Our garden range has no robotic lawn mower for small town gardens, and dealers lose those customers. We want one of our own, at 40,000 a year.

1. It keeps lawns of up to 250 m² cut without attention, inside the boundary wire our dealers already lay. It mows for 70 minutes per charge.
2. It cuts at least 140 mm wide. The cutting height covers at least 25 to 40 mm, in four settings or more.
3. It climbs 20% slopes on grass.
4. It is at most 580 mm long, 380 mm wide and 240 mm high, weighs at most 7 kg, and can be carried in one hand.
5. It fits our existing dock, which supplies 28 V and 1.3 A. The dock's arm, 70 mm wide and 14 mm high with rounded ends, enters level from behind, centred 160 mm above the ground. Its spring contacts touch two contact plates, 1 mm thick, at 30 mm centres, with their undersides 154 mm above the ground.
6. It stays outdoors all season in sun and rain and is hosed clean: IPX5, -10 to 50 °C.
7. It has a stop control on top. The blades stand still within 2 seconds of a stop or of lifting the mower.
8. It bumps into trees and fences every day, and must notice, turn away and stay whole.
9. The owner changes blades with one hand tool. A dealer changes the battery without removing any electronics.
10. Factory cost is at most 150 euros with battery, without dock.
11. We mould plastics and assemble garden tools. We have no paint line, and assembly is by hand with electric screwdrivers.

## Design

**What the lawn and the slope ask**

I take a 160 mm cut at 0.35 m/s. That sweeps 0.16 × 0.35 × 3,600 = 200 m² an hour, or 235 m² per charge. Paths overlap, so the lawn needs several charges. Refilling 2.1 Ah at 1.33 A takes about 1.6 hours, so three charges in a day sweep about 700 m².

At the 7 kg limit on a 20% slope, gravity pulls with 7 × 9.81 × 0.196 = 13.5 N. I allow 15% of the weight, 10 N, for drag in grass. On wheels of 98 mm radius that is 23.5 × 0.098 / 2 = 1.2 N·m for each of two driven wheels.

**Layout: where wheels, cutter and water go**

| Choice | Taken | Rejected, and why |
|---|---|---|
| Drive | Two driven front wheels, one trailing caster | Four driven wheels: two more gearmotors (0.39 kg each) and wheels bring it to about 7.5 kg |
| Cutter's place | 90 mm behind the axle | On the axle line: a 65 mm well and room for both cable bends replace the 24 mm between the motors, and the width grows from 337 to about 403 mm |
| Cutter | Disc with three swinging blades | Fixed bar: a stone meets the whole rotor, about 9 J, instead of one blade, about 0.4 J |
| Height setting | Sprung latch, by hand from below | Motor: one more drive and bridge to pay for. Knob on top: a shaft through the sealed lid |
| Housing | Small sealed tub under a loose body | One sealed outer skin: a longer seal that takes every knock |

The battery stands ahead of the axle, where it loads the driven wheels. The main board lies in the tail, so the charging plates solder straight to it. The dock's arm reaches them through a funnel, 78 × 17 mm at its narrowest.

**Driving two wheels**

Each wheel has an 18 V gearmotor with a 169:1 reduction: 2 N·m rated, 4.5 peak, 34 rpm. Against 1.2 N·m there is room for soft ground. The wheels steer by their difference in speed.

The wheel must not hang on the gearbox shaft alone. A 6003 bearing carries the hub, with its middle 19.5 mm inside the middle of the wheel's rim. The gearbox's own bearing locates the hub lengthwise, so the outer ring floats in its seat. A flatted bore takes the torque into the hub, and a 24 mm hexagon takes it on into the wheel.

**Cutting, and stopping the cut**

The blade motor gives 0.1 N·m at 2,900 rpm, about 30 W. The blade corners run at 24 m/s. Each 2.4 g blade pulls on its pivot with 0.0024 × 0.062 × 304² = 14 N.

Disc, hub and blades have an inertia of about 2 × 10⁻⁴ kg·m². Braking at rated torque takes 2 × 10⁻⁴ × 304 / 0.1 = 0.6 s, before the motor's own rotor is added.

The motor sits in a round housing that slides in a blind well of the tub. Five ribs with parallel crests guide it with 0.15 mm of radial play at every height. Five notches, 6.25 mm apart, give 20 to 45 mm. The latch enters them by 2.8 mm and travels 4 mm, so it clears them fully.

**Stop, lift and bump**

The stop button carries a magnet over a sensor under the closed deck, so no moving part passes the seal. A touch clears a latch circuit that cuts both wheel bridges; the disc is braked first and then cut off.

The body stands on four rubber mounts and can rise 8 mm. Four magnets in it leave their sensors when it is lifted. The carrying bar is part of the tub, though: lifted by it alone, or laid on its back, the mower could keep its body seated and its blades running. So a steel strap, screwed to the body, hangs 8.3 mm under the bar, where the fingers meet it first. Raising the body takes at most its weight, 11 N; lifting the nose off its wheels takes about 60 × 0.22 / 0.43 = 31 N, so the body rises first. The strap then rests against the bar, which takes the load. By then the front magnets are 8.3 × 232 / 296 = 6.5 mm up, of the 8 mm in a full lift; whether their sensors answer to that is to be tested.

A tilt sensor on the main board guards a mower that is tipped or lies on its back. Lift and tilt both brake the disc and keep it off until a key is pressed with the mower upright; the tilt sensor's angle, above the 11° of a 20% slope, has to be tested. Bumps are read from the wheel motors' current, which saves bumper switches and their wiring.

**Keeping a hose out**

The lid presses a 4 mm foam strip to 2.7 mm, by a third of its height, with twelve screws about 100 mm apart or less. The battery cover squeezes 3 mm foam to 2 mm, and two ribs stiffen it between its screws. The contact seal is the hard place, because two plates pass through it. It is moulded 0.8 mm too thick below and above them, and a rib on the lid carries its push to the tail screws.

**Materials and processes at 40,000 a year**

This volume pays for moulds, and moulding is our trade. With no paint line, visible pieces are coloured in the resin.

| Pieces | Material | Process and what it asks |
|---|---|---|
| Body shell, top cover, surround, skirt, panel, button, wheel covers and trims | ASA, for sunlight | Injection moulded; slides for the wheel arches |
| Lower chassis, motor housing, latch and battery covers | PP-GF30 | Injection moulded, walls mostly 3 mm, with draft; two slides form the motor housing's straight cylinder |
| Upper chassis | PC-ABS | Injection moulded |
| Motor end covers | PBT-GF30 | Moulded, then seat and pilot bored in one set-up |
| Blade disc, motor plate, caster holder | PA6-GF30 | Injection moulded |
| Wheels; treads | PP; TPE | Tread moulded over the wheel |
| Caster wheel halves, guard | PP | Injection moulded; the wheel halves are welded |
| Latch, caster bushes, suspension pins | Acetal | Injection moulded |
| Wheel and blade hubs | Sintered stainless | Pressed with their flatted bores, then turned or tapped |
| Blades | Stainless 420 | Blanked, hardened, ground |
| Lift strap | Stainless 304 | Blanked, lower edges rounded for the fingers |
| Caster rod | S355, zinc plated | Three bends |
| Charging plates | Phosphor bronze, nickel plated | Blanked and bent |
| Contact seal, suspension rubbers; motor gaskets | EPDM | Moulded; gaskets die cut |
| Battery gasket | Closed-cell foam | Die cut |
| Blade pivot screws | 23MnB4 steel, zinc plated | Headed, thread rolled, hardened |
| Keypad foil | PET | Formed hot, trimmed |
| Two springs | Stainless 304 | Coiled |
| Four circuit boards | FR4 | Etched, soldered |

Motors, bearings, shaft seals, O-rings, standard screws, connectors and the five-cell pack are bought.

**Cables**

Each motor has one lead with an eight-way plug. The wheel motors' leads leave their end faces and cross in the 24 mm between the motors. Slotted ribs hold them. The blade motor's plug passes 24 mm holes that split grommets then close. Half a turn of its lead lies in the housing's cup and pays out as the cutter is lowered.

**Building and servicing it**

1. Screw the gearmotors to their end covers, add the hubs, and pass both units in from the sides.
2. Slide in the closed cutting module; add latch and guard.
3. Fit the caster, boards and battery, and plug in the leads.
4. Close the lid. The keypad and stop leads are long enough for it to stand beside the tub while they are plugged in.
5. Press the body onto its four pins, screw the lift strap to it from below, then fit wheels and disc.

Blades come off with a 3 mm hexagon key. Their screws carry thread lock, so new ones go with each blade set. The battery comes out from below behind two screws.

**Check against the brief**

| Need | Verdict |
|---|---|
| 250 m² | Met by area swept, about 700 m² in a day; evenness to be tested |
| Boundary wire | Two coils in the nose and one in the tail sense it; to be tested |
| 70 minutes | Not shown yet. 18 V × 2.1 Ah = 38 Wh allows an average of 32 W; I assume 25 W × 1.17 h = 29 Wh. At the full 3.3 A it lasts 38 minutes, so the average is to be tested; above 32 W it needs a larger pack |
| Cut | Met: 160 mm wide (at least 140); 20 to 45 mm high in five settings (25 to 40 in four) |
| 20% slope | Torque met, 1.2 N·m of 2 rated; grip on wet grass to be tested |
| Size, mass | Met: 520 × 337 × 216 mm (224 with the body lifted), 6.1 kg; the limits are 580 × 380 × 240 mm and 7 kg |
| One-hand carrying | Bar and strap under the nose, together 32 mm high, with at least 21 mm for the fingers behind them, but little room above; to be tested |
| Dock | Plate positions met: 30 mm centres, 154 to 155 mm up. The funnel leaves only 1.5 mm above and below the arm, so docking is to be tested. Supply met: charging takes 1.33 A × 20.7 V = 27.5 W of 28 V × 1.3 A = 36.4 W |
| IPX5 | To be tested, first at the contact seal |
| -10 to 50 °C | To be tested; charging must wait in frost and, with usual lithium-ion cells, above 45 °C. The body's ASA suits a season's sun; the ageing of the PP wheels and of the PET keypad foil on top is to be tested |
| Blades still in 2 s | After a stop, or a lift by the body or the bar: about 0.6 s by estimate; to be tested. The stop button is on top, as asked |
| Bumps | Sensing by motor current and damage to be tested |
| Blade and battery change | Met: three screws and one 3 mm key for the blades; two screws for the battery, and no board moves |
| 150 euros | Not costed; hand-set height, two driven wheels, no bumper switches and sintered hubs serve it, but quotes must settle it before release |
| No paint, hand assembly | No paint: met, with coloured resin. Hand assembly: met for screws, snaps and glued parts; pressed bearings, heat-set inserts and welded trims and caster wheels need bench tools besides. That part is open: our works must agree to buy the tools, or these units must come in finished |

Some weak spots remain open. The owner must tip the mower to set the height; our dealers have yet to say whether that will do. The wheels have no brake, only the drag of their gearmotors. After a stop on a 20% slope it must hold up to 13.5 × 0.098 / 2 = 0.66 N·m at each wheel, as short grass may hardly help; to be tested, and if it creeps, the wheel motors need holding brakes. The caster's bushes have no seal against grit; they need one, unless a wear test shows otherwise.

design.py (build123d, millimetres) builds the pieces and their assembly, and ends with product, the parts list, where each made piece names the folder of its shop programs. Its other words: bodies: what moves as one, the first standing still; joins: how the copies of a body hold; joints: a tree, each at 0 in the pose drawn; after: joints that move first; holds_by: the pair that keeps a setting, or hand, or load; stops: copies that meet at the end of a range; rolls: how it runs on the floor; springs: their two ends; cables: drawn only; order: each copy with the way it comes from, and how far; show: about six seconds of the product at work; along: threaded on before the wire is fixed; yearly: how many are made in a year; spec: the ratings, loads, sizes and flows of such a product; drives: what moves each axis. Part 1 of 3:

FILE: design.py
"""Robotic lawn mower for 250 m2: two driven front wheels, a caster, a three-blade disc and a floating body."""

import functools
import math

from build123d import *


# ---------------------------------------------------------------- axes (nose toward -y, drive axle over the origin)
AXLE_Z = 98
WHEEL_X = 130  # inner face of a drive wheel
CASTER_Y, CASTER_R = 283, 40
SWIVEL_Y = 255
DISC_Y = 90
CUT_Z, CUT_R = 45, 80  # highest of the five settings; cutting circle
HEIGHT_STEP, HEIGHT_SETTINGS = 6.25, 5
FLOAT = 8  # lift of the body on its posts
DRAFT, SHUT_OFF = 1, 3  # of walls; where a mould's halves meet

# ---------------------------------------------------------------- body
CREST_Y, CREST_Z = 90, 208.5  # highest point of the middle line
NOSE_RUN, NOSE_FALL, TAIL_RUN, TAIL_FALL = 250, 47.5, 184, 14.5
CAMBER_R = 285  # across the crest
HUMP_X, HUMP_Z, HUMP_ALONG_R, HUMP_ACROSS_R, HUMP_BLEND = 155, 216, 118, 180, 7
ARCH_Z, ARCH_R = 94, 106
LIP_R, LIP_X, LIP_BEVEL = 110, 165, (3, 1.6)  # bead round each arch; its bevel, wide and deep
SHELL_WALL, SHELL_DROP = 2.8, 6.5  # the shell's top lies SHELL_DROP under the cover's
COVER_WALL, COVER_LIP = 2.6, 5.2
# Control points of the left half, nose to tail: island opening, surround, cover edge (x, y);
# shoulder, flank, belt (x, y, z); shoulder radius; share of the nose bands; share of the tuck under the belt.
STATIONS = (
    ((0, -60), (0, -90), (0, -162), (0, -171, 150), (0, -174, 139), (0, -181, 122), 6, 1, 0),
    ((12, -59), (15, -89), (29, -159), (30, -168, 150), (30, -171, 139), (31, -178, 122), 6, 1, 0),
    ((23, -55), (30, -84), (56, -152), (58, -161, 150), (59, -164, 139), (60, -171, 122), 6, 1, 0),
    ((33, -49), (42, -76), (80, -140), (83, -149, 150), (85, -151, 139), (87, -158, 123), 6, 1, 0),
    ((40, -42), (51, -67), (97, -128), (102, -137, 150), (105, -139, 138), (108, -144, 121), 6, 1, 0),
    ((45, -36), (57, -58), (110, -116), (117, -125, 150), (120, -128, 132), (123, -133, 108), 6, 1, 0),
    ((48, -30), (60, -50), (120, -106), (131, -114, 151), (133, -119, 127), (136, -124, 96), 6, 0.9, 0),
    ((51, -24), (63, -42), (127, -97), (146, -104, 152), (149, -112, 128), (151, -118, 99), 5, 0.6, 0),
    ((52, -18), (65, -35), (132, -90), (161.5, -97, 153), (162.5, -108, 129), (163.5, -114, 101), 3, 0.1, 0),
    ((53, -12), (67, -28), (136, -83), (163, -89, 164), (163.7, -99, 134), (164.5, -104, 101), 2, 0, 0),
    ((53, -6), (68, -20), (140, -72), (163, -76, 179), (163.7, -81, 141), (164.5, -84, 100), 2, 0, 0),
    ((53, 4), (68, -8), (147, -52), (163, -55, 194), (163.7, -56, 148), (164.5, -57, 100), 2, 0, 0),
    ((53, 18), (68, 10), (153, -27), (163, -28, 205), (163.7, -28, 153), (164.5, -28, 100), 2, 0, 0),
    ((53, 34), (68, 28), (155, 0), (163, 0, 208), (163.7, 0, 155), (164.5, 0, 100), 2, 0, 0),
    ((53, 50), (68, 46), (153, 27), (163, 28, 205), (163.7, 28, 153), (164.5, 28, 100), 2, 0, 0),
    ((53, 66), (68, 64), (149, 52), (163, 55, 194), (163.7, 56, 148), (164.5, 57, 100), 2, 0, 0),
    ((53, 82), (68, 80), (143, 73), (161.5, 76, 180), (163.5, 84, 143), (164.5, 86, 100), 2, 0, 0),
    ((53, 94), (68, 93), (139, 88), (154, 91, 172), (162, 99, 139), (164.5, 105, 100), 2, 0, 0),
    ((53, 104), (68, 103), (136, 99), (148, 104, 168), (157, 110, 136), (162.5, 114, 101), 2, 0, 0.4),
    ((53, 114), (68, 114), (133, 112), (144, 118, 166), (151, 123, 140), (156, 126, 113), 2, 0, 0.9),
    ((53, 130), (68, 131), (130, 132), (141, 139, 166), (147, 143, 145), (151, 146, 122), 2, 0, 1),
    ((53, 152), (68, 153), (125, 160), (136, 171, 169), (141, 174, 149), (145, 177, 128), 2, 0, 1),
    ((53, 174), (68, 176), (116, 190), (128, 208, 172), (133, 211, 154), (137, 214, 135), 2, 0, 1),
    ((50, 193), (62, 198), (101, 219), (115, 247, 175), (120, 251, 159), (123, 255, 142), 2, 0, 1),
    ((41, 208), (51, 216), (80, 245), (94, 283, 178), (98, 287, 164), (101, 291, 149), 2, 0, 1),
    ((29, 219), (35, 229), (55, 263), (66, 308, 180), (68, 313, 168), (70, 317, 154), 2, 0, 1),
    ((15, 225), (18, 236), (28, 273), (34, 323, 181), (35, 328, 169), (36, 332, 156), 2, 0, 1),
    ((0, 227), (0, 238), (0, 276), (0, 327, 181), (0, 332, 170), (0, 337, 157), 2, 0, 1),
)
NOSE_LEDGE = (6, 3.5)  # height and depth of the step over the belt
NOSE_BANDS = ((8, 0), (20, 1.4), (33, 0), (46, 1.4), (59, 0.3))  # depth under the belt, set-back
FLANK_BANDS = ((40, 2.4), (50, 2.3), (60, 2.2), (70, 2.1), (80, 2))
NOSE_HEM = ((-200, 55), (-148, 55), (-135, 44), (-90, 47))  # lower edge (y, z)
FLANK_HEM = ((80, 29.5), (121, 29.5), (153, 86), (307, 128.5), (350, 140))
NOTCH_HALF, NOTCH_FOOT_HALF, NOTCH_Z, NOTCH_R = 63, 73, 178, 19  # charging recess
# Rear skirt, left half, front to tail: bead, middle, waist (x, y); flare and top edge (x, y, z). Close pairs of rows are the three gills.
SKIRT = (
    ((149, 116), (149, 116), (149, 116), (149, 116, 82), (148, 116, 95)),
    ((144, 140), (146, 132), (147, 128), (147, 128, 86), (145, 128, 110)),
    ((134, 175), (140, 158), (144, 143), (144, 143, 89), (140, 143, 130)),
    ((125, 207), (137, 171), (142, 153), (142, 153, 92), (137, 153, 145)),
    ((122, 211), (130, 175), (136, 157), (141, 158, 93), (135, 158, 152)),
    ((117, 230), (126, 197), (132, 182), (137, 182, 99), (129, 182, 161)),
    ((111, 247), (124, 218), (129, 203), (132, 203, 105), (125, 203, 162)),
    ((108, 251), (118, 222), (124, 207), (131, 208, 106), (124, 208, 162)),
    ((98, 273), (112, 243), (117, 230), (124, 231, 112), (117, 231, 163)),
    ((85, 294), (105, 264), (111, 250), (116, 251, 118), (109, 251, 164)),
    ((81, 297), (99, 267), (106, 254), (113, 257, 120), (106, 256, 164)),
    ((67, 312), (80, 294), (88, 286), (93, 287, 128), (86, 285, 168)),
    ((48, 326), (57, 314), (62, 309), (63, 314, 139), (60, 311, 175)),
    ((25, 335), (29, 327), (31, 324), (33, 332, 145), (32, 326, 175)),
    ((0, 339), (0, 332), (0, 330), (0, 337, 146), (0, 331, 175)),
)
SKIRT_WALL, BEAD_OUT = 2.8, 2
SKIRT_BEAD, SKIRT_WAIST = ((209, 51), (339, 65)), ((155, 83), (329, 129))  # lines through (y, z)
SKIRT_SIDE = ((119, 29), (350, 53.5), (350, 177.5), (316, 176), (284, 165.5), (176, 159.5), (119, 92))  # edges (y, z), the upper one
PORT_Z, PORT_COLLAR, COLLAR_PROUD = 160, (122, 30), 1.8
PORT_FUNNEL = ((308, 78, 17), (332, 118, 24), (345, 119, 25))  # y, width, height
POSTS = ((58, -121), (-58, -121), (110, 150), (-110, 150))  # suspension
POST_Z, SLEEVE_H, SLEEVE_BORE, PIN_PLAY = 149, 2.4, 7.2, 0.4  # where the shell sits on its pins; the play lets them rock in a bump
COVER_SCREWS = ((0, -140), (88, -112), (-88, -112), (112, 70), (-112, 70), (85, 200), (-85, 200), (0, 256))
COVER_BOSS = 14  # foot of a cover boss under the crown
SKIRT_SCREWS, TAB_Z, TAB_T = ((120, 185), (-120, 185), (70, 286), (-70, 286)), 158, 2.5
GATE_PAD = (144, 210)  # flat on each hump for a sprue (x, z)
LIFT_MAGNETS, MAGNET_Z = ((36, -82), (-36, -82)), 165.5  # north pole down, as in the stop button
TAIL_MAGNETS, TAIL_MAGNET, TAIL_MAGNET_Z, TAIL_CORE_Z = ((60, 205), (-60, 205)), (15, 6), 166.5, 187  # north pole down, over the main board

# ---------------------------------------------------------------- screws for plastics
BIG_SCREW, BIG_PILOT, BIG_CLEAR, BIG_BOSS = (4.8, 16), 3.9, 5.3, 9.6
SMALL_SCREW, SMALL_PILOT, SMALL_CLEAR, SMALL_BOSS = (3.5, 9.5), 2.8, 3.9, 7
PANEL_SCREW, BONDED_SEAL = (3.5, 13), (4.1, 7.2, 1)
MAGNET_D, MAGNET_H, MAGNET_SEAT = 8, 4, 8.2

# ---------------------------------------------------------------- chassis
WALL = 3
TUB = ((100, -98, 34), (100, 70, 150), (62, 284, 40))  # left corners of the rim: x, y, radius
RIM_Z, FLANGE_Z, FLANGE_OUT = 150, 143.5, 6
NOSE_FLOOR, MID_FLOOR, TAIL_FLOOR = 68, 82, 130
FLOOR_STEPS = ((30, 38), (138, 150))  # y at the foot and the head of each
GROOVE, GROOVE_Z, STRIP, TONGUE_Z = (-1, 4), 146, 4, 148.7
CHASSIS_SCREWS = ((34, -109.5), (111.5, -56), (111.5, 44), (102.5, 122), (87, 210), (50.5, 291))  # left side
LUG_WEB, LID_EAR_R, LID_EAR_ROOT = 9, 6.2, 22  # width of the web that joins a screw's boss to the tub's flange; the lid's ear over it
TAIL_RIB_Z, TAIL_RIB_HALF, TAIL_RIB_FACES = 176, 56, (0.1, 2.5)  # on the lid, over the contact seal; its faces as offsets from the tub's outer face
CUP_R, CUP_Z, CUP_HOLE = 15, 112, 13
HANDLE_Y, HANDLE_HALF, HANDLE_W, HANDLE_Z = -150, 64, 14, 122
LIFT_STRAP, STRAP_Y, STRAP_Z = (152, 10, 2), -146, HANDLE_Z - FLOAT - 0.3  # length, width, thickness; middle; top, which clears the bar when the body floats up
STRAP_SCREWS = ((70, STRAP_Y), (-70, STRAP_Y))
PAD_X, PAD_R, PAD_HOLE_R, PAD_SCREW_R = 113, 24.5, 20, 30.5
BAY_Y, BAY, BAY_TOP, BAY_SCREW_X, BAY_PORT_X, BAY_GAP = -52, (104, 24.4), 140.5, 66, 43, 2
BAY_COVER_Z = NOSE_FLOOR - BAY_GAP - WALL  # the battery cover's outer face
BAY_RIB_X, BAY_RIB_Y, BAY_RIB_H, BAY_RIB_T, BAY_RIB_ROOT = 70, 14, 12, 2, 0.8  # a rib of the cover on each side of its screws
GUIDE_Y, GUIDE_Z, GUIDE_SLOTS, CABLE_D = 54, 142, (58, 72), 4  # the slotted ribs that carry the cables
CABLE_BEND = 3 * CABLE_D + 0.5
VENT_AT, VENT_HOLE = (-62, 95), 10
USB_AT, USB_HOLE = (-30, 228), 16  # service port, under the main board
ROOF_Z, DECK_Z = 164, 186
ISLAND_HALF, ISLAND_Y = 49.5, (-55.5, 222)

# ---------------------------------------------------------------- controls
KEYPAD_Y, KEYPAD_R, KEYPAD_Z, FOIL_T = 121, 39, 203.5, 0.28
FOIL_NOTCH_Y, FOIL_NOTCH = -37.5, 3  # clocks the foil in the jig that sticks it on
KEYS, KEY_D, KEY_RISE = ((0, 0), (21, 0), (-21, 0), (0, 23), (0, -23)), 18, 0.3
LAMPS, LAMP_HOLE, LIGHT_PIPE = ((0, 11.5), (0, -11.5)), 3, (2.9, 8)
LID_GATE, LID_SPRUE = (11, -11), 5  # the sprue's stub is sunk under the keypad foil
KEYPAD_SCREWS = ((19, 19), (-19, 19), (19, -19), (-19, -19))
KEYPAD_BOARD_R, KEY_STEM, KEY_GAP = 33, 9.5, 0.2  # the gap lies between a switch's stem and its key
PANEL_END, PANEL_WALL, SCOOP_R = 172, 2.4, 45
PANEL_SCREWS = ((28, 0), (-28, 0), (40, 152), (-40, 152))
BUTTON_Y, BUTTON_Z, BUTTON_PAD = 175, 202, (36, 183, 215, 211, 7)  # front face, shoulder; half width, y from, y to, height and slope of the raised pad
PAD_BLEND = 3
HINGE_Y, HINGE_Z, HINGE_D, ARM_X, ARM_W, ARM_H, CRADLE_X, PRESS = 166, 190, 5, 25, 8, 5.4, 34, 4
KEEPER_Z, HINGE_PLAY = HINGE_Z + HINGE_D / 2, 0.3  # the spring holds the pivots up against the keepers, so their play lies under them
STOP_SPRING_Y, STOP_SPRING, STOP_MAGNET_Y = 197, (0.6, 9, 16, 26), 211  # wire, outside, fitted and free length
STOP_BOARD_Y, STOP_BOARD, STOP_BOARD_Z, STOP_BOARD_SCREW_X = 203, (44, 22), 174.4, 16

# ---------------------------------------------------------------- wheel drive (along the axle, from the wheel's inner face)
WHEEL_R, TREAD_R, RIM_R, WHEEL_W, WHEEL_MID = 98, 93.7, 90, 27, 13
LUGS, LUG_ROWS = 15, ((4, 13), (13, 23))
WEB, WHEEL_RIBS, WHEEL_BOSS = (11.5, 14.5), 10, (9, 19)
CAP_R, CAP_TOP, CAP_EDGE, CAP_WALL = 89.5, 38.5, 29.2, 2.8
CAP_STEP, TRIM_BORDER = (87.5, 0.8), (1.3, 0.5)  # step round the rim: radius, depth; sunk border of the trim: width, depth
NOTCHES, TRIM_OUTER, TRIM_INNER, TRIM_T, TRIM_SUNK = 5, (82, 8, 43, 8), (77.5, 12.7, 32, 3.5), 1.9, 1.3  # radius, half width and bottom of a notch, corner
HOOK_R, HOOK_T, HOOK_W, HOOK_BARB = 36.2, 2, 9, 0.8
WHEEL_TURN = (-33, 8)
GEAR_FACE, GEAR_D, GEAR_LENGTH, MOTOR_LENGTH, GEAR_BOSS, SHAFT_D, SHAFT_FLAT, SHAFT_END = -32, 36, 42, 44, 18, 8, 7, 0
MOTOR_SCREW_R, SHAFT_TAP, SHAFT_SCREW_CLEAR = 13, 10, 4.5  # four M3 in each motor's face, M4 in its shaft's end
MOTOR_LEAD = 6  # a wheel motor's lead leaves its end face this far above and beside the axis
BEARING_AT, BEARING, SEAL_AT, SEAL = -11, (17, 35, 10), 0, (20, 35, 7)  # 6003 and a 20 x 35 x 7 lip seal
BEARING_SEAT, JOURNAL, GEAR_PILOT = BEARING[1] + 0.02, BEARING[0] + 0.01, GEAR_BOSS + 0.02  # H7, k5, H7
BEARING_FLOOR = BEARING_AT - 0.5  # the outer ring floats: the gearbox's own bearing locates the hub
FLANGE_FACE, FLANGE_T, GASKET_T = -15.8, 3.8, 1.5
HUB_FOOT, HUB_HEX, HUB_HEX_AT, HUB_SEAT, HUB_RELIEF, HUB_END, HUB_THREAD, HUB_SCREW = -16, 24, 9, 16, (18.4, 21.6, 13.6), 31, (16, 1.5), 40

# ---------------------------------------------------------------- caster
CASTER_W, CASTER_HUB, CASTER_GROOVES = 44, 19.5, 20
CASTER_RING = (18, 0.7)  # raised round the hub: radius, height
THRUST_WASHER, THRUST_SOCKET_Z = (4.3, 9, 0.8), 125  # the tail stands on the rod's end
ROD_D, ROD_BEND, ROD_SIDE, ROD_KNEE_Z, ROD_TOP, ROD_PLAY = 8, 12, -37, 82, TAIL_FLOOR - THRUST_WASHER[2], 0.5
HOLDER_Z, HOLDER_PLATE, HOLDER_SCREW_R, BUSH = (97.2, 120), (111, 114), 24, (12, 8, 16, 1.5)  # bush: seat, length, flange, its thickness

# ---------------------------------------------------------------- cutting module at its highest setting
HOUSING_R, HOUSING_Z, EAR_R, HOUSING_CAP, PLATE_SCREW_R = 28.4, (66, 160), 37, 122, 34.5
WELL_R, WELL_TOP, WELL_RIBS, SLIDE_PLAY, RACK_PLAY = 29.6, 164, 5, 0.15, 0.3  # radius at the mouth; the housing slides on the ribs' parallel crests
RACK_X, RACK_Y, RACK_TOP, NOTCH_DEPTH, LUG_X = 34.5, 6.5, 140, 3, 37.5
LATCH_Z, LATCH_T, LATCH_HALF, LATCH_TRAVEL, LATCH_SPRING = 81.8, 3, 7.5, 4, (0.6, 5.4, 16, 20)
OVERTRAVEL = 0.5  # from the highest setting up to the stop, so that the latch finds its notch with the mower on its back
EAR_TOP = MID_FLOOR - OVERTRAVEL
LATCH_WINDOW, LATCH_SCREWS, THUMB_X = (41, 62), ((54, 17), (54, -17)), 96
GLAND_X, GLAND_Y, GLAND_HOLE = 3, 10, 24  # the motor's plug passes both holes; split grommets then close them round the lead
FACE_SEAL, HOUSING_SEAL = (33, 1.5), (50, 1.5)  # O-rings under the blade motor and in the housing's mouth
SEAL_SPIGOT_R, SEAL_BORE_R, SEAL_LEAD, SEAL_ROOM = 25.1, 26.3, (0.6, 1.7), 2.2  # the lead-in is 20 degrees
BLADE_MOTOR = (42, 48)  # diameter, length
GUARD_R, GUARD_T, GUARD_RIM_Z = 87, 2.5, 50
DISC_R, DISC_Z, DISC_T, DISC_SEAT, DISC_SCREW_R = 65, 46.8, 2.5, 52.5, 11.5
BLADE_HUB, BLADE_HUB_FLOOR = (34, 7, 14, 3), 2.5  # flange and pilot: diameter, height; the floor is screwed to the shaft's end
INSERT, INSERT_COLLAR, INSERT_BOSS = (5.6, 8), (6.3, 1), 11  # hole and length of a heat-set M4 insert
PIVOT_R, BLADE, BLADE_HOLE, BLADE_BEVEL = 56, (35, 18, 0.6), 6, 15
BLADE_REACH = CUT_R - PIVOT_R - 0.5  # its corners run on the cutting circle
PIVOT_HEAD, PIVOT_SHOULDER, PIVOT_THREAD = (9.4, 2.4), (5.6, 1.2), 6.5

# ---------------------------------------------------------------- electrics
BOARD_T = 1.6
KEYPAD_BOARD_Z = KEYPAD_Z + KEY_RISE - KEY_GAP - KEY_STEM - BOARD_T
MAIN_BOARD_Z, MAIN_BOARD = 142, ((68, 148, 3), (68, 196, 20), (57, 256, 20), (46, 271.5, 5))  # left corners: x, y, radius
MAIN_SCREWS = ((61, 168), (-61, 168), (36, 266), (-36, 266))
PLATE_X, PLATE_Y, PLATE_Z, PLATE_END, PLATE_W, PLATE_T, PLATE_LEG, PLATE_BEND = 15, 266, 154, 306, 14, 1, (4, 2.4, 2.9), 3  # leg: offset, width, hole
PLATE_SCREW_Y, PLATE_HOLE = 276, 4.2  # a boss of the chassis takes the docking force
CONTACT_SEAL, CONTACT_SQUEEZE = (26, 158), 0.8  # half width, top; as moulded it is so much thicker both under and over the plates
CONTACT_FOOT = RIM_Z - CONTACT_SQUEEZE
FRONT_BOARD_Y, FRONT_BOARD, FRONT_BOARD_Z, FRONT_RIB_X = -86.4, (104, 42), 116, 48.5
CELL_D, CELL_L, CELLS, PACK_X, PACK_Z, PACK_SOCKET = 18.6, 68, 5, -4.2, 71, (50.4, -1.6, 6)
# JST connectors: pitch, ways, length, depth, height
CONNECTORS = {"XH8": (2.5, 8, 22.4, 5.8, 7), "VH3": (3.96, 3, 11.8, 8.5, 9.4), "PH6": (2, 6, 13.9, 4.5, 6), "PH3": (2, 3, 7.9, 4.5, 6)}
MAIN_SOCKETS = {"left motor": ("XH8", 33, 155), "blade motor": ("XH8", 0, 155), "right motor": ("XH8", -33, 155), "battery": ("VH3", 30, 197),
                "front board": ("PH6", -31, 197), "keypad": ("PH6", -12, 197), "stop": ("PH3", 12, 197)}
FRONT_SOCKET, KEYPAD_SOCKET, STOP_SOCKET = (-14, 36), (-11, 0), (0, -6)
BOARD_RESTS = ((16.5, 161), (-16.5, 161), (16, 203), (-21, 203))  # under the sockets


# ================================================================ sketches and features
def plate(corners, radius=0.0, grow=0.0):
    """A sketch from corners (x, y) or (x, y, radius), grown outward by grow."""
    spots = [Vector(*c[:2]) for c in corners]
    hand = math.copysign(1, sum(a.cross(b).Z for a, b in zip(spots, spots[1:] + spots[:1])))
    ends = []
    for k, corner in enumerate(corners):
        here = spots[k]
        back, ahead = (spots[k - 1] - here).normalized(), (spots[(k + 1) % len(spots)] - here).normalized()
        convex, half = hand * math.copysign(1, ahead.cross(back).Z), math.radians(back.get_angle(ahead)) / 2
        middle, r = (back + ahead).normalized(), corner[2] if len(corner) > 2 else radius
        here, r = here - middle * (convex * grow / math.sin(half)), max(r + convex * grow, 0.2) if r else 0
        ends.append((here + back * (r / math.tan(half)), here + middle * (r / math.sin(half) - r), here + ahead * (r / math.tan(half))))
    edges = [Edge.make_three_point_arc(*e) for e in ends if (e[0] - e[2]).length > 1e-6]
    edges += [Edge.make_line(a[2], b[0]) for a, b in zip(ends, ends[1:] + ends[:1]) if (a[2] - b[0]).length > 1e-6]
    face = Face(Wire(edges))
    return face if face.normal_at().Z > 0 else -face


def oblong(width, depth, radius=0.0, x=0.0, y=0.0):
    return plate([(x + a * width / 2, y + b * depth / 2) for a, b in ((-1, -1), (1, -1), (1, 1), (-1, 1))], radius)


def both_sides(left):
    return [*left, *((-c[0], *c[1:]) for c in left[::-1])]


def section(*corners):
    """Half a section (r, z) to revolve about Z."""
    return Plane.XZ * plate(corners)


def polar(radius, count, first=0.0):
    return [(radius * math.cos(math.radians(first + 360 * k / count)), radius * math.sin(math.radians(first + 360 * k / count))) for k in range(count)]


def extruded(face, root, tip, draft=0.0):
    """A sketch raised from height root to height tip, shrinking by the draft."""
    solid = Solid.extrude(Pos(0, 0, root) * face, (0, 0, tip - root))
    if not draft:
        return solid
    walls = [f for f in solid.faces() if abs(f.normal_at().Z) < 0.5]
    return solid.draft(walls, Plane((0, 0, root), z_dir=(0, 0, tip - root)), draft)


def across(corners, radius=0.0, grow=0.0):
    """A side outline (y, z) drawn right through the mower."""
    return Solid.extrude(Plane.YZ.offset(-200) * plate(corners, radius, grow), (400, 0, 0))


def post(x, y, root, tip, d, draft=DRAFT):
    """A drafted boss or core pin, d across at its tip."""
    return Solid.make_cone(d / 2 + abs(tip - root) * math.tan(math.radians(draft)), d / 2, abs(tip - root), Plane((x, y, root), (1, 0, 0), (0, 0, tip - root)))


def bore(x, y, low, high, d):
    return Solid.make_cylinder(d / 2, high - low, Plane((x, y, low)))


def rib(a, b, root, tip, thick, draft=0.6):
    """A drafted rib from a to b, thick at its tip."""
    a, b = Vector(*a), Vector(*b)
    side = (b - a).normalized().cross(Vector(0, 0, thick / 2 + abs(tip - root) * math.tan(math.radians(draft))))
    return extruded(plate([tuple(p)[:2] for p in (a + side, b + side, b - side, a - side)]), root, tip, draft)


def lobed(radius, spots, lobe, neck):
    """A disc with a round ear at each spot, on an arm whose root is neck wide."""
    face = Face(Wire.make_circle(radius))
    for spot in spots:
        ear = plate([(0, -neck / 2), (math.hypot(*spot) + lobe, -lobe, lobe - 0.5), (math.hypot(*spot) + lobe, lobe, lobe - 0.5), (0, neck / 2)])
        face += ear.rotate(Axis.Z, math.degrees(math.atan2(spot[1], spot[0])))
    return face.face()


def d_section(d, flat):
    """A shaft's section with one flat, toward +x."""
    return (Face(Wire.make_circle(d / 2)) - oblong(d, d, 0, flat, 0)).face()


# ================================================================ sculpted skins
def crown(x, y):
    """Height of the top cover: a cambered back, blended into a hump over each wheel."""
    run = (y - CREST_Y) / (TAIL_RUN if y > CREST_Y else NOSE_RUN)
    fall, flatter = (TAIL_FALL * run**2, 0.5) if y > CREST_Y else (NOSE_FALL * abs(run) ** 2.3, 0.15)
    back = CREST_Z - fall - x * x / (2 * CAMBER_R) * (1 - flatter * run**2)
    hump = HUMP_Z - (HUMP_X - abs(x)) ** 2 / (2 * HUMP_ACROSS_R) - y * y / (2 * HUMP_ALONG_R)
    return (back + hump + math.hypot(back - hump, HUMP_BLEND)) / 2


def on_line(line, y):
    (y0, z0), (y1, z1) = line
    return z0 + (z1 - z0) * (y - y0) / (y1 - y0)


def outward(points):
    """Level unit normals along the left half of an outline that runs toward the tail."""
    flip = lambda p: Vector(-p.X, p.Y, p.Z)
    more = [flip(points[1]) if points[0].X == 0 else points[0] - Vector(0, 1e3, 0), *points, flip(points[-2])]
    ways = [(b - a).normalized() + (c - b).normalized() for a, b, c in zip(more, more[1:], more[2:])]
    return [Vector(w.Y, -w.X, 0).normalized() for w in ways]


def half_ring(points):
    """A cubic spline on these control points that meets the middle plane squarely."""
    def square(end, inner):
        p = (end * 2 + inner) / 3
        return [Vector(0, p.Y, p.Z), p]
    start = square(points[0], points[1]) if abs(points[0].X) < 1e-6 else [points[0], (points[0] * 2 + points[1]) / 3]
    spans = len(points) - 1
    return Edge.make_bspline([*start, *points[1:-1], *square(points[-1], points[-2])[::-1]], [0, 0, 0, *range(spans + 1), spans, spans, spans], 3)


def skin(*bands):
    """A symmetric solid from bands of half rings: each band is one loft and starts where the last one ends; open ends get flat caps."""
    faces = [f for band in bands for f in Shell.make_loft([Wire([half_ring(r)]) for r in band], len(band) == 2).faces()]
    faces += [f.mirror(Plane.YZ) for f in faces]
    sheet = Shell(faces)
    users = [e for f in sheet.faces() for e in f.edges()]
    rims = [e for e in sheet.edges() if sum(e.is_same(u) for u in users) == 1]
    return Solid(Shell([*sheet.faces(), *(Face(w) for w in Wire.combine(rims, 1e-4))]) if rims else sheet).fix()


def ruled(*rings):
    return [[a, b] for a, b in zip(rings, rings[1:])]


def level(ring, z):
    return [Vector(p.X, p.Y, z) for p in ring]


def top_ring(column, out=0.0, down=0.0, toward=0.0):
    """A ring on the crown: a column of STATIONS, moved a share toward the next column, then outward and down."""
    plan = [Vector(*s[column]) * (1 - toward) + Vector(*s[column + 1][:2]) * toward for s in STATIONS]
    plan = [p + n * out for p, n in zip(plan, outward(plan))]
    return [Vector(p.X, p.Y, crown(p.X, p.Y) - down) for p in plan]


def top_band(down, first, last):
    """Rings across the cover's width, from first beyond the surround to last beyond the cover's edge."""
    a, b = top_ring(1, first), top_ring(2, last)
    spots = [[p + (q - p) * (k / 5) for p, q in zip(a, b)] for k in range(6)]
    return [[Vector(p.X, p.Y, crown(p.X, p.Y) - down) for p in ring] for ring in spots]


@functools.cache
def shell_rings():
    """Outer and inner rings of the shell, from the cover's edge down."""
    shoulder, flank, belt = ([Vector(*s[k]) for s in STATIONS] for k in (3, 4, 5))
    edge, normals = top_ring(2, -3, SHELL_DROP), outward(belt)
    radius, banded, tucked = ([s[k] for s in STATIONS] for k in (6, 7, 8))
    brow = [b + (f - b) * (NOSE_LEDGE[0] / (f.Z - b.Z)) * (1 - 0.7 * k) + Vector(0, 0, 0.7 * k * NOSE_LEDGE[0]) - n * (NOSE_LEDGE[1] * k) for b, f, n, k in zip(belt, flank, normals, banded)]
    before = [s + (e - s).normalized() * r for s, e, r in zip(shoulder, edge, radius)]
    after = [s + (f - s).normalized() * r for s, f, r in zip(shoulder, flank, radius)]
    corner = [(a + s * 2 + b) / 4 for a, s, b in zip(before, shoulder, after)]
    bands = [[b - n * (nose[1] * k + side[1] * t) - Vector(0, 0, nose[0] * (1 - t) + side[0] * t) for b, n, k, t in zip(belt, normals, banded, tucked)] for nose, side in zip(NOSE_BANDS, FLANK_BANDS)]
    thick = [3.6 + 0.4 * k + 1.1 * t for k, t in zip(banded, tucked)]
    inward = lambda ring, by, down=0: [p - n * by - Vector(0, 0, down) for p, n in zip(ring, outward(ring))]
    belt_in = [b - n * w for b, n, w in zip(belt, normals, thick)]
    brow_in = [p - n * (w - 0.9 * k) for p, n, w, k in zip(brow, normals, thick, banded)]
    flank_in = [p - n * (0.5 + SHELL_WALL) for p, n in zip(flank, outward(flank))]
    foot_in = [Vector(p.X, p.Y, 0) + n * (0.012 * p.Z) for p, n in zip(belt_in, normals)]
    outer = dict(before=before, corner=corner, after=after, flank=flank, brow=brow, belt=belt, bands=bands)
    inner = dict(before=inward(before, 1.5, SHELL_WALL), after=inward(after, SHELL_WALL + 0.2, 2), flank=flank_in, brow=brow_in, belt=belt_in, foot=foot_in)
    return outer, inner


@functools.cache
def shell_outside():
    r, _ = shell_rings()
    top, lip, bands = top_band(SHELL_DROP, 0, -3), top_ring(0, -4, SHELL_DROP), r["bands"]
    return skin(*ruled(level(top_ring(0, -12), 175), lip, top[0]), top, [top[-1], r["before"]], [r["before"], r["corner"], r["after"]], [r["after"], r["flank"], r["brow"]],
                *ruled(r["brow"], r["belt"], bands[0]), bands[0:3], bands[2:5], [bands[4], level(bands[4], 5)])


@functools.cache
def shell_room(drop=SHELL_WALL):
    """The room under the shell."""
    _, r = shell_rings()
    top, lip = top_band(SHELL_DROP + drop, 0, -4), top_ring(0, -4, SHELL_DROP + drop)
    return skin(*ruled(level(top_ring(0, -12), 170), lip, top[0]), top, *ruled(top[-1], [p + Vector(0, 0, SHELL_WALL - drop) for p in r["before"]], r["after"]), [r["after"], r["flank"], r["brow"]], *ruled(r["brow"], r["belt"], r["foot"]))


@functools.cache
def under_hem():
    """All that lies under the shell's lower edge, with the charging recess."""
    with BuildPart() as cut:
        with BuildSketch(Plane.YZ) as side:
            Polygon((NOSE_HEM[0][0], -20), (FLANK_HEM[-1][0], -20), *FLANK_HEM[::-1], *NOSE_HEM[::-1], align=None)
            for corner, r in ((NOSE_HEM[1], 14), (NOSE_HEM[2], 8), (FLANK_HEM[1], 4), (FLANK_HEM[2], 22)):
                fillet(side.vertices().sort_by_distance((*corner, 0))[0], r)
        extrude(amount=200, both=True)
        with BuildSketch(Plane.XZ.offset(-296)) as notch:
            Polygon((-NOTCH_FOOT_HALF, 105), (NOTCH_FOOT_HALF, 105), (NOTCH_HALF, NOTCH_Z), (-NOTCH_HALF, NOTCH_Z), align=None)
            fillet(notch.vertices().group_by(Axis.Y)[-1], NOTCH_R)
        extrude(amount=-(FLANK_HEM[-1][0] - 296))
    return cut.part


def arch_frame(side):
    return Plane((0, 0, ARCH_Z), (0, 0, 1), (side, 0, 0))


def arch(side):
    """The wheel opening, with draft for its slide and a bevel at its mouth."""
    wide, deep = LIP_BEVEL
    outline = section((0, 150), (ARCH_R - 0.7, 150), (ARCH_R, LIP_X - deep), (ARCH_R + 1.2 * wide, LIP_X + 0.2 * deep), (ARCH_R + 1.2 * wide, 200), (0, 200))
    return arch_frame(side) * Solid.revolve(outline, 360, Axis.Z).rotate(Axis.Z, 180)


def arch_lips():
    return [arch_frame(side) * post(0, 0, LIP_X - 9, LIP_X, 2 * LIP_R, 2).rotate(Axis.Z, 180) for side in (1, -1)]


@functools.cache
def island_opening():
    ring = top_ring(0, 2.8)
    return skin([level(ring, 160), level(top_ring(0, 3.6), 225)])


def cover_seat(x, y):
    return round(crown(x, y) - COVER_BOSS, 1)


@functools.cache
def shell_features():
    """What hangs from the shell's top; the wells sunk into it from above; the blind holes from below."""
    floor = POST_Z + SLEEVE_H
    hanging = [post(x, y, 215, POST_Z, 16) for x, y in POSTS]
    hanging += [post(x, y, 215, cover_seat(x, y) - 2.4, 12.4) for x, y in COVER_SCREWS]
    hanging += [post(x, y, 200, TAB_Z, SMALL_BOSS) for x, y in SKIRT_SCREWS] + [post(x, y, 200, MAGNET_Z, MAGNET_D + 3.4) for x, y in LIFT_MAGNETS]
    hanging += [post(x, y, 200, TAIL_MAGNET_Z, TAIL_MAGNET[0] + 3.4) for x, y in TAIL_MAGNETS]
    wells = [post(x, y, 220, floor, 11.6) + bore(x, y, POST_Z, floor + 1, SLEEVE_BORE) for x, y in POSTS]
    wells += [post(x, y, 220, cover_seat(x, y), SMALL_BOSS + 1) + bore(x, y, cover_seat(x, y) - 2.4, cover_seat(x, y) + 1, SMALL_CLEAR) for x, y in COVER_SCREWS]
    holes = [bore(x, y, TAB_Z, TAB_Z + 9, SMALL_PILOT) + post(x, y, TAB_Z + 8, cover_seat(x, y) + 4, SMALL_PILOT - 0.3) for x, y in SKIRT_SCREWS]
    holes += [bore(x, y, MAGNET_Z, MAGNET_Z + MAGNET_H, MAGNET_SEAT) + post(x, y, MAGNET_Z + 1, MAGNET_Z + 8, MAGNET_D - 1.6) for x, y in LIFT_MAGNETS]
    holes += [bore(x, y, TAIL_MAGNET_Z, TAIL_MAGNET_Z + TAIL_MAGNET[1], TAIL_MAGNET[0] + 0.2) + post(x, y, TAIL_MAGNET_Z + 1, TAIL_CORE_Z, TAIL_MAGNET[0] - 1.8) for x, y in TAIL_MAGNETS]
    hanging += [post(x, y, 200, STRAP_Z, BIG_BOSS) for x, y in STRAP_SCREWS]
    holes += [bore(x, y, STRAP_Z, STRAP_Z + 15, BIG_PILOT) + post(x, y, STRAP_Z + 14, cover_seat(x, y) + 2, BIG_PILOT - 0.9) for x, y in STRAP_SCREWS]
    return hanging, wells, holes


def gate_pads():
    x, z = GATE_PAD
    return [post(side * x, 0, z - 2, z, 7, 10) for side in (1, -1)]


def make_body_shell():
    hanging, wells, holes = shell_features()
    with BuildPart() as shell:
        add([shell_outside(), *gate_pads(), *arch_lips()])
        add(shell_room().cut(*hanging), mode=Mode.SUBTRACT)
        add([under_hem(), arch(1), arch(-1), island_opening()], mode=Mode.SUBTRACT)
        add([*wells, *holes], mode=Mode.SUBTRACT)
    return shell.part


@functools.cache
def cover_bands(wall=COVER_WALL):
    """Outer and inner bands of the top cover, both from the foot of its inner lip to the foot of its outer lip."""
    top, under = top_band(0, 0.9, -3.2), top_band(wall, 2.6, -4)
    low = lambda column, out, by: [Vector(p.X, p.Y, q.Z - by) for p, q in zip(top_ring(column, out), top_ring(column, 0 if column == 1 else -2))]
    inner_foot, outer_foot = top_ring(1, 0.2, 4.4), low(2, 0, COVER_LIP)
    outer = [*ruled(inner_foot, top_ring(1, 0.35, 0.5), top[0]), top, [top[-1], low(2, -1.8, 0.6), low(2, -0.9, 1.9)], [low(2, -0.9, 1.9), outer_foot]]
    inner = [*ruled(inner_foot, top_ring(1, 2.3, 4.4), under[0]), under, *ruled(under[-1], low(2, -2.4, COVER_LIP - 0.3), outer_foot)]
    return outer, inner


def cover_bosses():
    middle = top_band(COVER_WALL / 2, 1, -3)
    within = skin([level(middle[0], 141), middle[0]], middle, [middle[-1], level(middle[-1], 140)])
    return [(post(x, y, crown(x, y) + 5, cover_seat(x, y), SMALL_BOSS - 0.4, 0.6) & within) - bore(x, y, cover_seat(x, y), cover_seat(x, y) + 10, SMALL_PILOT) for x, y in COVER_SCREWS]


def make_top_cover():
    outer, inner = cover_bands()
    with BuildPart() as cover:
        add(skin(*outer, *inner))
        add(cover_bosses())
    return cover.part


def surround_bands():
    """Upper and lower bands of the surround, both from the foot of its inner wall to the rim of its flange."""
    foot, rim = top_ring(0, 0, 15), top_ring(1, 3, SHELL_DROP - 0.18)
    upper = ruled(foot, top_ring(0, 0.4, 0.6), top_ring(0, 1.2, -0.2), top_ring(1, -1.1, -0.2), top_ring(1, -0.4, 0.4), top_ring(1, -0.15, 4.5), top_ring(1, 2.9, 4.5), rim)
    lower = ruled(foot, top_ring(0, 2, 15), top_ring(0, 2.5, 2.2), top_ring(1, -2.6, 2.2), top_ring(1, -2.3, SHELL_DROP - 0.18), rim)
    return upper, lower


def make_surround():
    upper, lower = surround_bands()
    with BuildPart() as surround:
        add(skin(*upper, *lower))
    return surround.part


@functools.cache
def skirt_body(wall=0.0):
    """The skirt as a solid that runs past its upper and lower edges; with wall, the room inside it."""
    bead, waist = ([Vector(*s[k], on_line(line, s[k][1])) for s in SKIRT] for k, line in ((0, SKIRT_BEAD), (2, SKIRT_WAIST)))
    middle = [Vector(*s[1], (b.Z + w.Z) / 2) for s, b, w in zip(SKIRT, bead, waist)]
    flare, top = ([Vector(*s[k]) for s in SKIRT] for k in (3, 4))
    moved = lambda ring, out, up: [p + n * (out - wall) + Vector(0, 0, up) for p, n in zip(ring, outward(ring))]
    rings = [level(moved(bead, -4, 0), 15 - 2 * wall), moved(bead, -1.5, -14), moved(bead, BEAD_OUT - 0.5, -7), moved(bead, BEAD_OUT - 0.5, -2), moved(bead, -1, 2),
             moved(middle, 0, 0), moved(waist, 0, wall / 3), moved(flare, 0, wall / 2), moved(top, 0, 0), level(moved(top, 0, 0), 195 + wall)]
    rings = [[Vector(r[0].X, SKIRT[0][0][1] - 2 * wall, r[0].Z), *r[1:]] for r in rings]
    front = lambda ring: Edge.make_line(ring[0], Vector(-ring[0].X, ring[0].Y, ring[0].Z))
    faces = [f for band in (*ruled(*rings[:5]), rings[4:7], *ruled(*rings[6:])) for f in Shell.make_loft([Wire([half_ring(r)]) for r in band], len(band) == 2).faces()]
    faces += [f.mirror(Plane.YZ) for f in faces]
    caps = [Face(Wire([half_ring(r), half_ring(r).mirror(Plane.YZ), front(r)])) for r in (rings[0], rings[-1])]
    ends = [e for f in faces for e in f.edges() if abs((e @ 0.5).Y - rings[0][0].Y) < 1e-4]
    return Solid(Shell([*faces, *caps, Face(Wire([*ends, front(rings[0]), front(rings[-1])]))])).fix()


def port_oval(y, width, height):
    return Plane((0, y, PORT_Z), (1, 0, 0), (0, 1, 0)) * plate([(-width / 2, -height / 2), (width / 2, -height / 2), (width / 2, height / 2), (-width / 2, height / 2)], 0.48 * height)


def port_funnel(grow=0.0):
    return Solid.make_loft([port_oval(y, w + 2 * grow, h + 1.7 * grow).outer_wire() for y, w, h in PORT_FUNNEL], True)


@functools.cache
def skirt_parts():
    """The skirt's outside with the port's collar, and the room inside it less the funnel and the screw tabs."""
    (w, h), (near, _, far) = PORT_COLLAR, (row[0] for row in PORT_FUNNEL)
    collar = Solid.make_loft([port_oval(near, w + 1, h + 1).outer_wire(), port_oval(far, w, h).outer_wire()], True) & skirt_body(-COLLAR_PROUD)
    tabs = []
    for x, y in SKIRT_SCREWS:
        s, reach, slope = math.copysign(1, x), 60, math.tan(math.radians(0.6))
        shelf = extruded(plate([(x - 5.5 * s, y - 5.5, 5), (x + 25 * s, y - 5.5), (x + 25 * s, y + reach), (x - 6.5 * s, y + reach)]), TAB_Z - 6, TAB_Z + 3)
        wedge = [(y + d, z) for d, z in ((-9, TAB_Z - 9 * slope), (reach + 1, TAB_Z + reach * slope), (reach + 1, TAB_Z - TAB_T - reach * slope), (-9, TAB_Z - TAB_T + 9 * slope))]
        tabs.append(shelf & across(wedge))
    return skirt_body() + collar, skirt_body(SKIRT_WALL).cut(port_funnel(2.5), *tabs)


def make_rear_skirt():
    outside, room = skirt_parts()
    with BuildPart() as skirt:
        add(outside)
        add(room, mode=Mode.SUBTRACT)
        add(port_funnel(), mode=Mode.SUBTRACT)
        add(across(SKIRT_SIDE), mode=Mode.INTERSECT)
        add([bore(x, y, TAB_Z - 4, TAB_Z + 1, SMALL_CLEAR) for x, y in SKIRT_SCREWS], mode=Mode.SUBTRACT)
    return skirt.part


# ================================================================ chassis
def tub_plan(grow=0.0):
    return plate(both_sides(TUB), grow=grow)


def rim_band(inner, outer, root, tip):
    """A band that follows the rim, between two offsets from the tub's outer face."""
    return extruded(tub_plan(outer), root, tip) - extruded(tub_plan(inner), root, tip)


def tub_body(wall=0.0):
    (a, b), (c, d) = FLOOR_STEPS
    floors = [(-120, NOSE_FLOOR), (a, NOSE_FLOOR, 6), (b, MID_FLOOR, 4), (c, MID_FLOOR, 8), (d, TAIL_FLOOR, 6), (310, TAIL_FLOOR), (310, 170), (-120, 170)]
    body = (extruded(tub_plan(-wall), RIM_Z, NOSE_FLOOR - 5, DRAFT) & across(floors, grow=-wall)).solid()
    top = body.faces().sort_by(Axis.Z)[-1]
    sides = [f for f in body.faces() if abs(f.normal_at().Z) < 0.03]
    return body.fillet(4 - wall * 0.8, [e for e in body.edges() if sum(e in f.edges() for f in sides) == 1 and e not in top.edges()])


def toward_rim(x, y, inside=1.5):
    """The nearest point inside the tub's wall."""
    return tuple(tub_plan(-inside).outer_wire().closest_points(Vertex(x, y, 0))[0])[:2]


def axle(side, turn=0.0):
    """A wheel's frame: z along the axle, outward from the wheel's inner face; x up."""
    return Plane((side * WHEEL_X, 0, AXLE_Z), (0, 0, 1), (side, 0, 0)).location * Rot(0, 0, turn)


def well_body(grow, root, tip):
    """The well of the cutting module: its round bore and the channel for the rack."""
    wider = grow + (MID_FLOOR - root) * math.tan(math.radians(0.6))
    channel = plate([(0, -RACK_Y - 2), (LUG_X + 0.8, -RACK_Y - 2, 0.6), (LUG_X + 0.8, RACK_Y + 2, 0.6), (0, RACK_Y + 2)], grow=wider + RACK_PLAY)
    return Pos(0, DISC_Y) * (extruded(Face(Wire.make_circle(WELL_R + wider)), root, tip, 0.6) + extruded(channel, root, tip, 0.6))


def well_ribs():
    """Narrow ribs whose crests have no draft, so that the housing's play is the same at each height."""
    crest, turn = HOUSING_R + SLIDE_PLAY, 180 / WELL_RIBS
    way = Solid.revolve(section((0, MID_FLOOR), (WELL_R + 0.2, MID_FLOOR), (crest, MID_FLOOR + 1.5), (crest, WELL_TOP + 1), (0, WELL_TOP + 1)), 360, Axis.Z)
    return [Pos(0, DISC_Y) * (rib(a, b, WELL_TOP + 1, MID_FLOOR, 2) - way) for a, b in zip(polar(crest - 2, WELL_RIBS, turn), polar(WELL_R + 2, WELL_RIBS, turn))]


def handle_bar(grow, root, tip):
    half, front, back = HANDLE_HALF, HANDLE_Y, POSTS[0][1] - 6
    left = [(half - HANDLE_W, front + HANDLE_W, 3), (half - HANDLE_W, back), (half, back), (half, front, HANDLE_W + 3)]
    return extruded(plate(both_sides(left), grow=grow), root, tip, DRAFT)

HOLDER_SCREWS = [(x, y + SWIVEL_Y) for x, y in polar(HOLDER_SCREW_R, 3, -90)]
RIM_SCREWS = both_sides(CHASSIS_SCREWS)
BAY_SCREWS = [(side * BAY_SCREW_X, BAY_Y) for side in (1, -1)]
CONTACT_SCREWS = [(side * PLATE_X, PLATE_SCREW_Y) for side in (1, -1)]


def make_lower_chassis():
    pad_face, wall_at = PAD_X - WHEEL_X, TUB[0][0] - WHEEL_X - 2.6
    with BuildPart() as tub:
        add(tub_body())
        # sealing flange, screw lugs
        add(extruded(tub_plan(FLANGE_OUT), FLANGE_Z, RIM_Z, DRAFT))
        add([rib(p, toward_rim(*p), FLANGE_Z, RIM_Z - 14, 2) for p in RIM_SCREWS])
        add([post(*p, FLANGE_Z, RIM_Z - 15.5, BIG_BOSS + 0.6) + post(*p, FLANGE_Z, RIM_Z, BIG_BOSS + 0.65) for p in RIM_SCREWS])
        add([rib(p, toward_rim(*p), FLANGE_Z, RIM_Z - 1, LUG_WEB) for p in RIM_SCREWS])
        # suspension cups, carrying handle
        for x, y in POSTS:
            foot = Vector(*toward_rim(x, y, 2.2))
            aside = (foot - Vector(x, y)).normalized().cross(Vector(0, 0, 8))
            add([rib(tuple(Vector(x, y) + aside * k)[:2], tuple(foot + aside * k)[:2], FLANGE_Z, CUP_Z + 2 if y < 0 else TAIL_FLOOR + 4.5, 2) for k in (1, -1)])
        add(handle_bar(0, FLANGE_Z, HANDLE_Z))
        add(handle_bar(-2.6, FLANGE_Z, HANDLE_Z + WALL), mode=Mode.SUBTRACT)
        add([post(x, y, FLANGE_Z, CUP_Z, 2 * CUP_R) for x, y in POSTS])
        add([post(x, y, FLANGE_Z, CUP_Z + WALL, 2 * (CUP_R - 2.6)) + bore(x, y, CUP_Z, FLANGE_Z, CUP_HOLE) for x, y in POSTS], mode=Mode.SUBTRACT)
        # motor pads
        for side in (1, -1):
            spots = polar(PAD_SCREW_R, 4, 45)
            add([axle(side) * s for s in (post(0, 0, wall_at, pad_face, 2 * PAD_R), *(rib((0, 0), p, wall_at, pad_face - 1, 3) for p in spots))])
            add([axle(side) * post(*p, wall_at, FLANGE_FACE, BIG_BOSS) for p in spots])
        add(tub_body(WALL), mode=Mode.SUBTRACT)
        add(extruded(tub_plan(GROOVE[1]), RIM_Z, GROOVE_Z, DRAFT) - extruded(tub_plan(GROOVE[0] + 0.07), GROOVE_Z, RIM_Z, DRAFT), mode=Mode.SUBTRACT)
        for side in (1, -1):
            add(axle(side) * post(0, 0, pad_face, wall_at - 6, 2 * PAD_HOLE_R - 0.2, 0.6), mode=Mode.SUBTRACT)
            add([axle(side) * bore(*p, FLANGE_FACE - 14.5, FLANGE_FACE, BIG_PILOT) for p in polar(PAD_SCREW_R, 4, 45)], mode=Mode.SUBTRACT)
        # battery bay
        add(extruded(oblong(BAY[0] + 5, BAY[1] + 5, 7.5, 0, BAY_Y), NOSE_FLOOR + 1, BAY_TOP + 2.5, 0.6))
        add(extruded(oblong(*BAY, 5, 0, BAY_Y), NOSE_FLOOR, BAY_TOP, 0.6), mode=Mode.SUBTRACT)
        add(extruded(oblong(15, 12, 2, BAY_PORT_X, BAY_Y), BAY_TOP - 1, BAY_TOP + 4), mode=Mode.SUBTRACT)
        add(rib((PACK_X + 43.1, BAY_Y + 7.6), (PACK_X + 43.1, BAY_Y + BAY[1] / 2 + 1), BAY_TOP + 1, PACK_Z + 2, 1.6))  # keeps the pack off its plug
        add([post(*p, NOSE_FLOOR + 1, NOSE_FLOOR + 16, BIG_BOSS) for p in BAY_SCREWS])
        add([bore(*p, NOSE_FLOOR, NOSE_FLOOR + 13.5, BIG_PILOT) for p in BAY_SCREWS], mode=Mode.SUBTRACT)
        # well of the cutting module, latch bosses, vent, service port
        add(well_body(WALL, MID_FLOOR + 1, WELL_TOP + WALL))
        add([rib((0, DISC_Y), (x, y + DISC_Y), MID_FLOOR + 1, MID_FLOOR + 26, 1.8) for x, y in polar(HOUSING_R + 16, 4, 45)])
        add(well_body(0, MID_FLOOR, WELL_TOP).cut(*well_ribs()), mode=Mode.SUBTRACT)
        add([post(x, y + DISC_Y, MID_FLOOR + 1, MID_FLOOR + 17, BIG_BOSS) for x, y in LATCH_SCREWS])
        add([bore(x, y + DISC_Y, MID_FLOOR, MID_FLOOR + 14.5, BIG_PILOT) for x, y in LATCH_SCREWS], mode=Mode.SUBTRACT)
        add([bore(GLAND_X, DISC_Y + GLAND_Y, WELL_TOP - 1, WELL_TOP + 5, GLAND_HOLE), bore(*VENT_AT, MID_FLOOR - 1, MID_FLOOR + 5, VENT_HOLE), bore(*USB_AT, TAIL_FLOOR - 1, TAIL_FLOOR + 5, USB_HOLE)], mode=Mode.SUBTRACT)
        # cable guides, floor ribs
        for side in (1, -1):
            slots = [rib((side * x, GUIDE_Y - 4), (side * x, GUIDE_Y + 4), RIM_Z, GUIDE_Z - CABLE_D / 2 - 0.4, CABLE_D + 0.2) for x in GUIDE_SLOTS]
            add(rib((side * (GUIDE_SLOTS[0] - 7), GUIDE_Y), (side * (TUB[0][0] - 1.8), GUIDE_Y), MID_FLOOR + 2.5, GUIDE_Z + 6, 1.6).cut(*slots))
        add([rib((x, BAY_Y + BAY[1] / 2 + 1), (x, FLOOR_STEPS[0][0] + 1), NOSE_FLOOR + 1, NOSE_FLOOR + 9, 1.8) for x in (-42, -14, 14, 42)])
        add([rib((-x, y), (x, y), TAIL_FLOOR + 2, TAIL_FLOOR + 7, 1.8) for x, y in ((77.5, 185), (72, 215), (67, 245))])
        # caster bosses and thrust socket, posts for the board and the charging plates, slotted ribs for the front board
        add([post(*p, TAIL_FLOOR + 1, HOLDER_PLATE[1], BIG_BOSS) for p in HOLDER_SCREWS])
        add([post(0, SWIVEL_Y, TAIL_FLOOR + 1, THRUST_SOCKET_Z, THRUST_WASHER[1] + 4.6), *(rib((0, SWIVEL_Y), p, TAIL_FLOOR + 1, THRUST_SOCKET_Z + 0.5, 2) for p in HOLDER_SCREWS)])
        add(post(0, SWIVEL_Y, THRUST_SOCKET_Z, TAIL_FLOOR, THRUST_WASHER[1] + 0.3, 3), mode=Mode.SUBTRACT)
        add([post(x, y, TAIL_FLOOR + 2, PLATE_Z, SMALL_BOSS) + rib((x, y), (x, TUB[2][1] - 1.5), TAIL_FLOOR + 2, RIM_Z - 5, 1.8) for x, y in CONTACT_SCREWS])
        add([bore(*p, PLATE_Z - 10, PLATE_Z, SMALL_PILOT) + post(*p, PLATE_Z - 9, TAIL_FLOOR + 5, SMALL_PILOT - 0.4, 0.6) for p in CONTACT_SCREWS], mode=Mode.SUBTRACT)
        add([bore(*p, HOLDER_PLATE[1], TAIL_FLOOR, BIG_PILOT) for p in HOLDER_SCREWS], mode=Mode.SUBTRACT)
        add([post(*p, TAIL_FLOOR + 2, MAIN_BOARD_Z, SMALL_BOSS) for p in MAIN_SCREWS] + [post(x, y, TAIL_FLOOR + 2, MAIN_BOARD_Z, 3.5) for x, y in BOARD_RESTS])
        add([bore(*p, MAIN_BOARD_Z - 9.5, MAIN_BOARD_Z, SMALL_PILOT) for p in MAIN_SCREWS], mode=Mode.SUBTRACT)
        for x in (FRONT_RIB_X, -FRONT_RIB_X):
            add(rib((x, TUB[0][1] + 2.2), (x, FRONT_BOARD_Y + 7), NOSE_FLOOR + 2.5, FRONT_BOARD_Z + 22, 1.6))
            add(rib((x - 5, FRONT_BOARD_Y - BOARD_T / 2), (x + 5, FRONT_BOARD_Y - BOARD_T / 2), FRONT_BOARD_Z + 23, FRONT_BOARD_Z + 4, BOARD_T + 0.2), mode=Mode.SUBTRACT)
        add([bore(*p, RIM_Z - 16, RIM_Z, BIG_PILOT) for p in RIM_SCREWS], mode=Mode.SUBTRACT)
    return tub.part


def island_plan(grow=0.0, end=None):
    front, back = ISLAND_Y
    return plate(both_sides([(ISLAND_HALF, front, ISLAND_HALF - 0.5), (ISLAND_HALF, end, 2 if grow >= 0 else 0) if end else (ISLAND_HALF, back, ISLAND_HALF - 4)]), grow=grow)


def rounded_top(solid, radius):
    return solid.fillet(radius, solid.faces().sort_by(Axis.Z)[-1].edges())


def seal_notch():
    return extruded(oblong(2 * CONTACT_SEAL[0], 20, 0, 0, TUB[2][1]), TONGUE_Z - 1, CONTACT_SEAL[1], 3)


def lid_ear(x, y):
    """The ear round a chassis screw, which widens toward the lid's wall."""
    foot, r = Vector(*toward_rim(x, y, -WALL / 2)), LID_EAR_R
    way = Vector(x, y) - foot
    outline = plate([(0, -LID_EAR_ROOT / 2), (way.length + r, -r, r - 0.5), (way.length + r, r, r - 0.5), (0, LID_EAR_ROOT / 2)])
    return Pos(foot) * extruded(outline, RIM_Z, RIM_Z + WALL).rotate(Axis.Z, math.degrees(math.atan2(way.Y, way.X)))


def tail_rib():
    """Carries the lid's wall on above the roof, and so bridges the contact seal from one tail screw to the other."""
    (inner, outer), root = TAIL_RIB_FACES, ROOF_Z - WALL - 0.5
    band = extruded(tub_plan(outer), root, TAIL_RIB_Z + 1, 0.6) - extruded(tub_plan(inner + 0.2), TAIL_RIB_Z + 1, root, 0.6)
    face = plate(both_sides([(TAIL_RIB_HALF, root), (TAIL_RIB_HALF - 1, ROOF_Z + 2), (CONTACT_SEAL[0], TAIL_RIB_Z)]))
    return band & Solid.extrude(Plane.XZ.offset(-SWIVEL_Y) * face, (0, TUB[2][1] + WALL - SWIVEL_Y, 0))
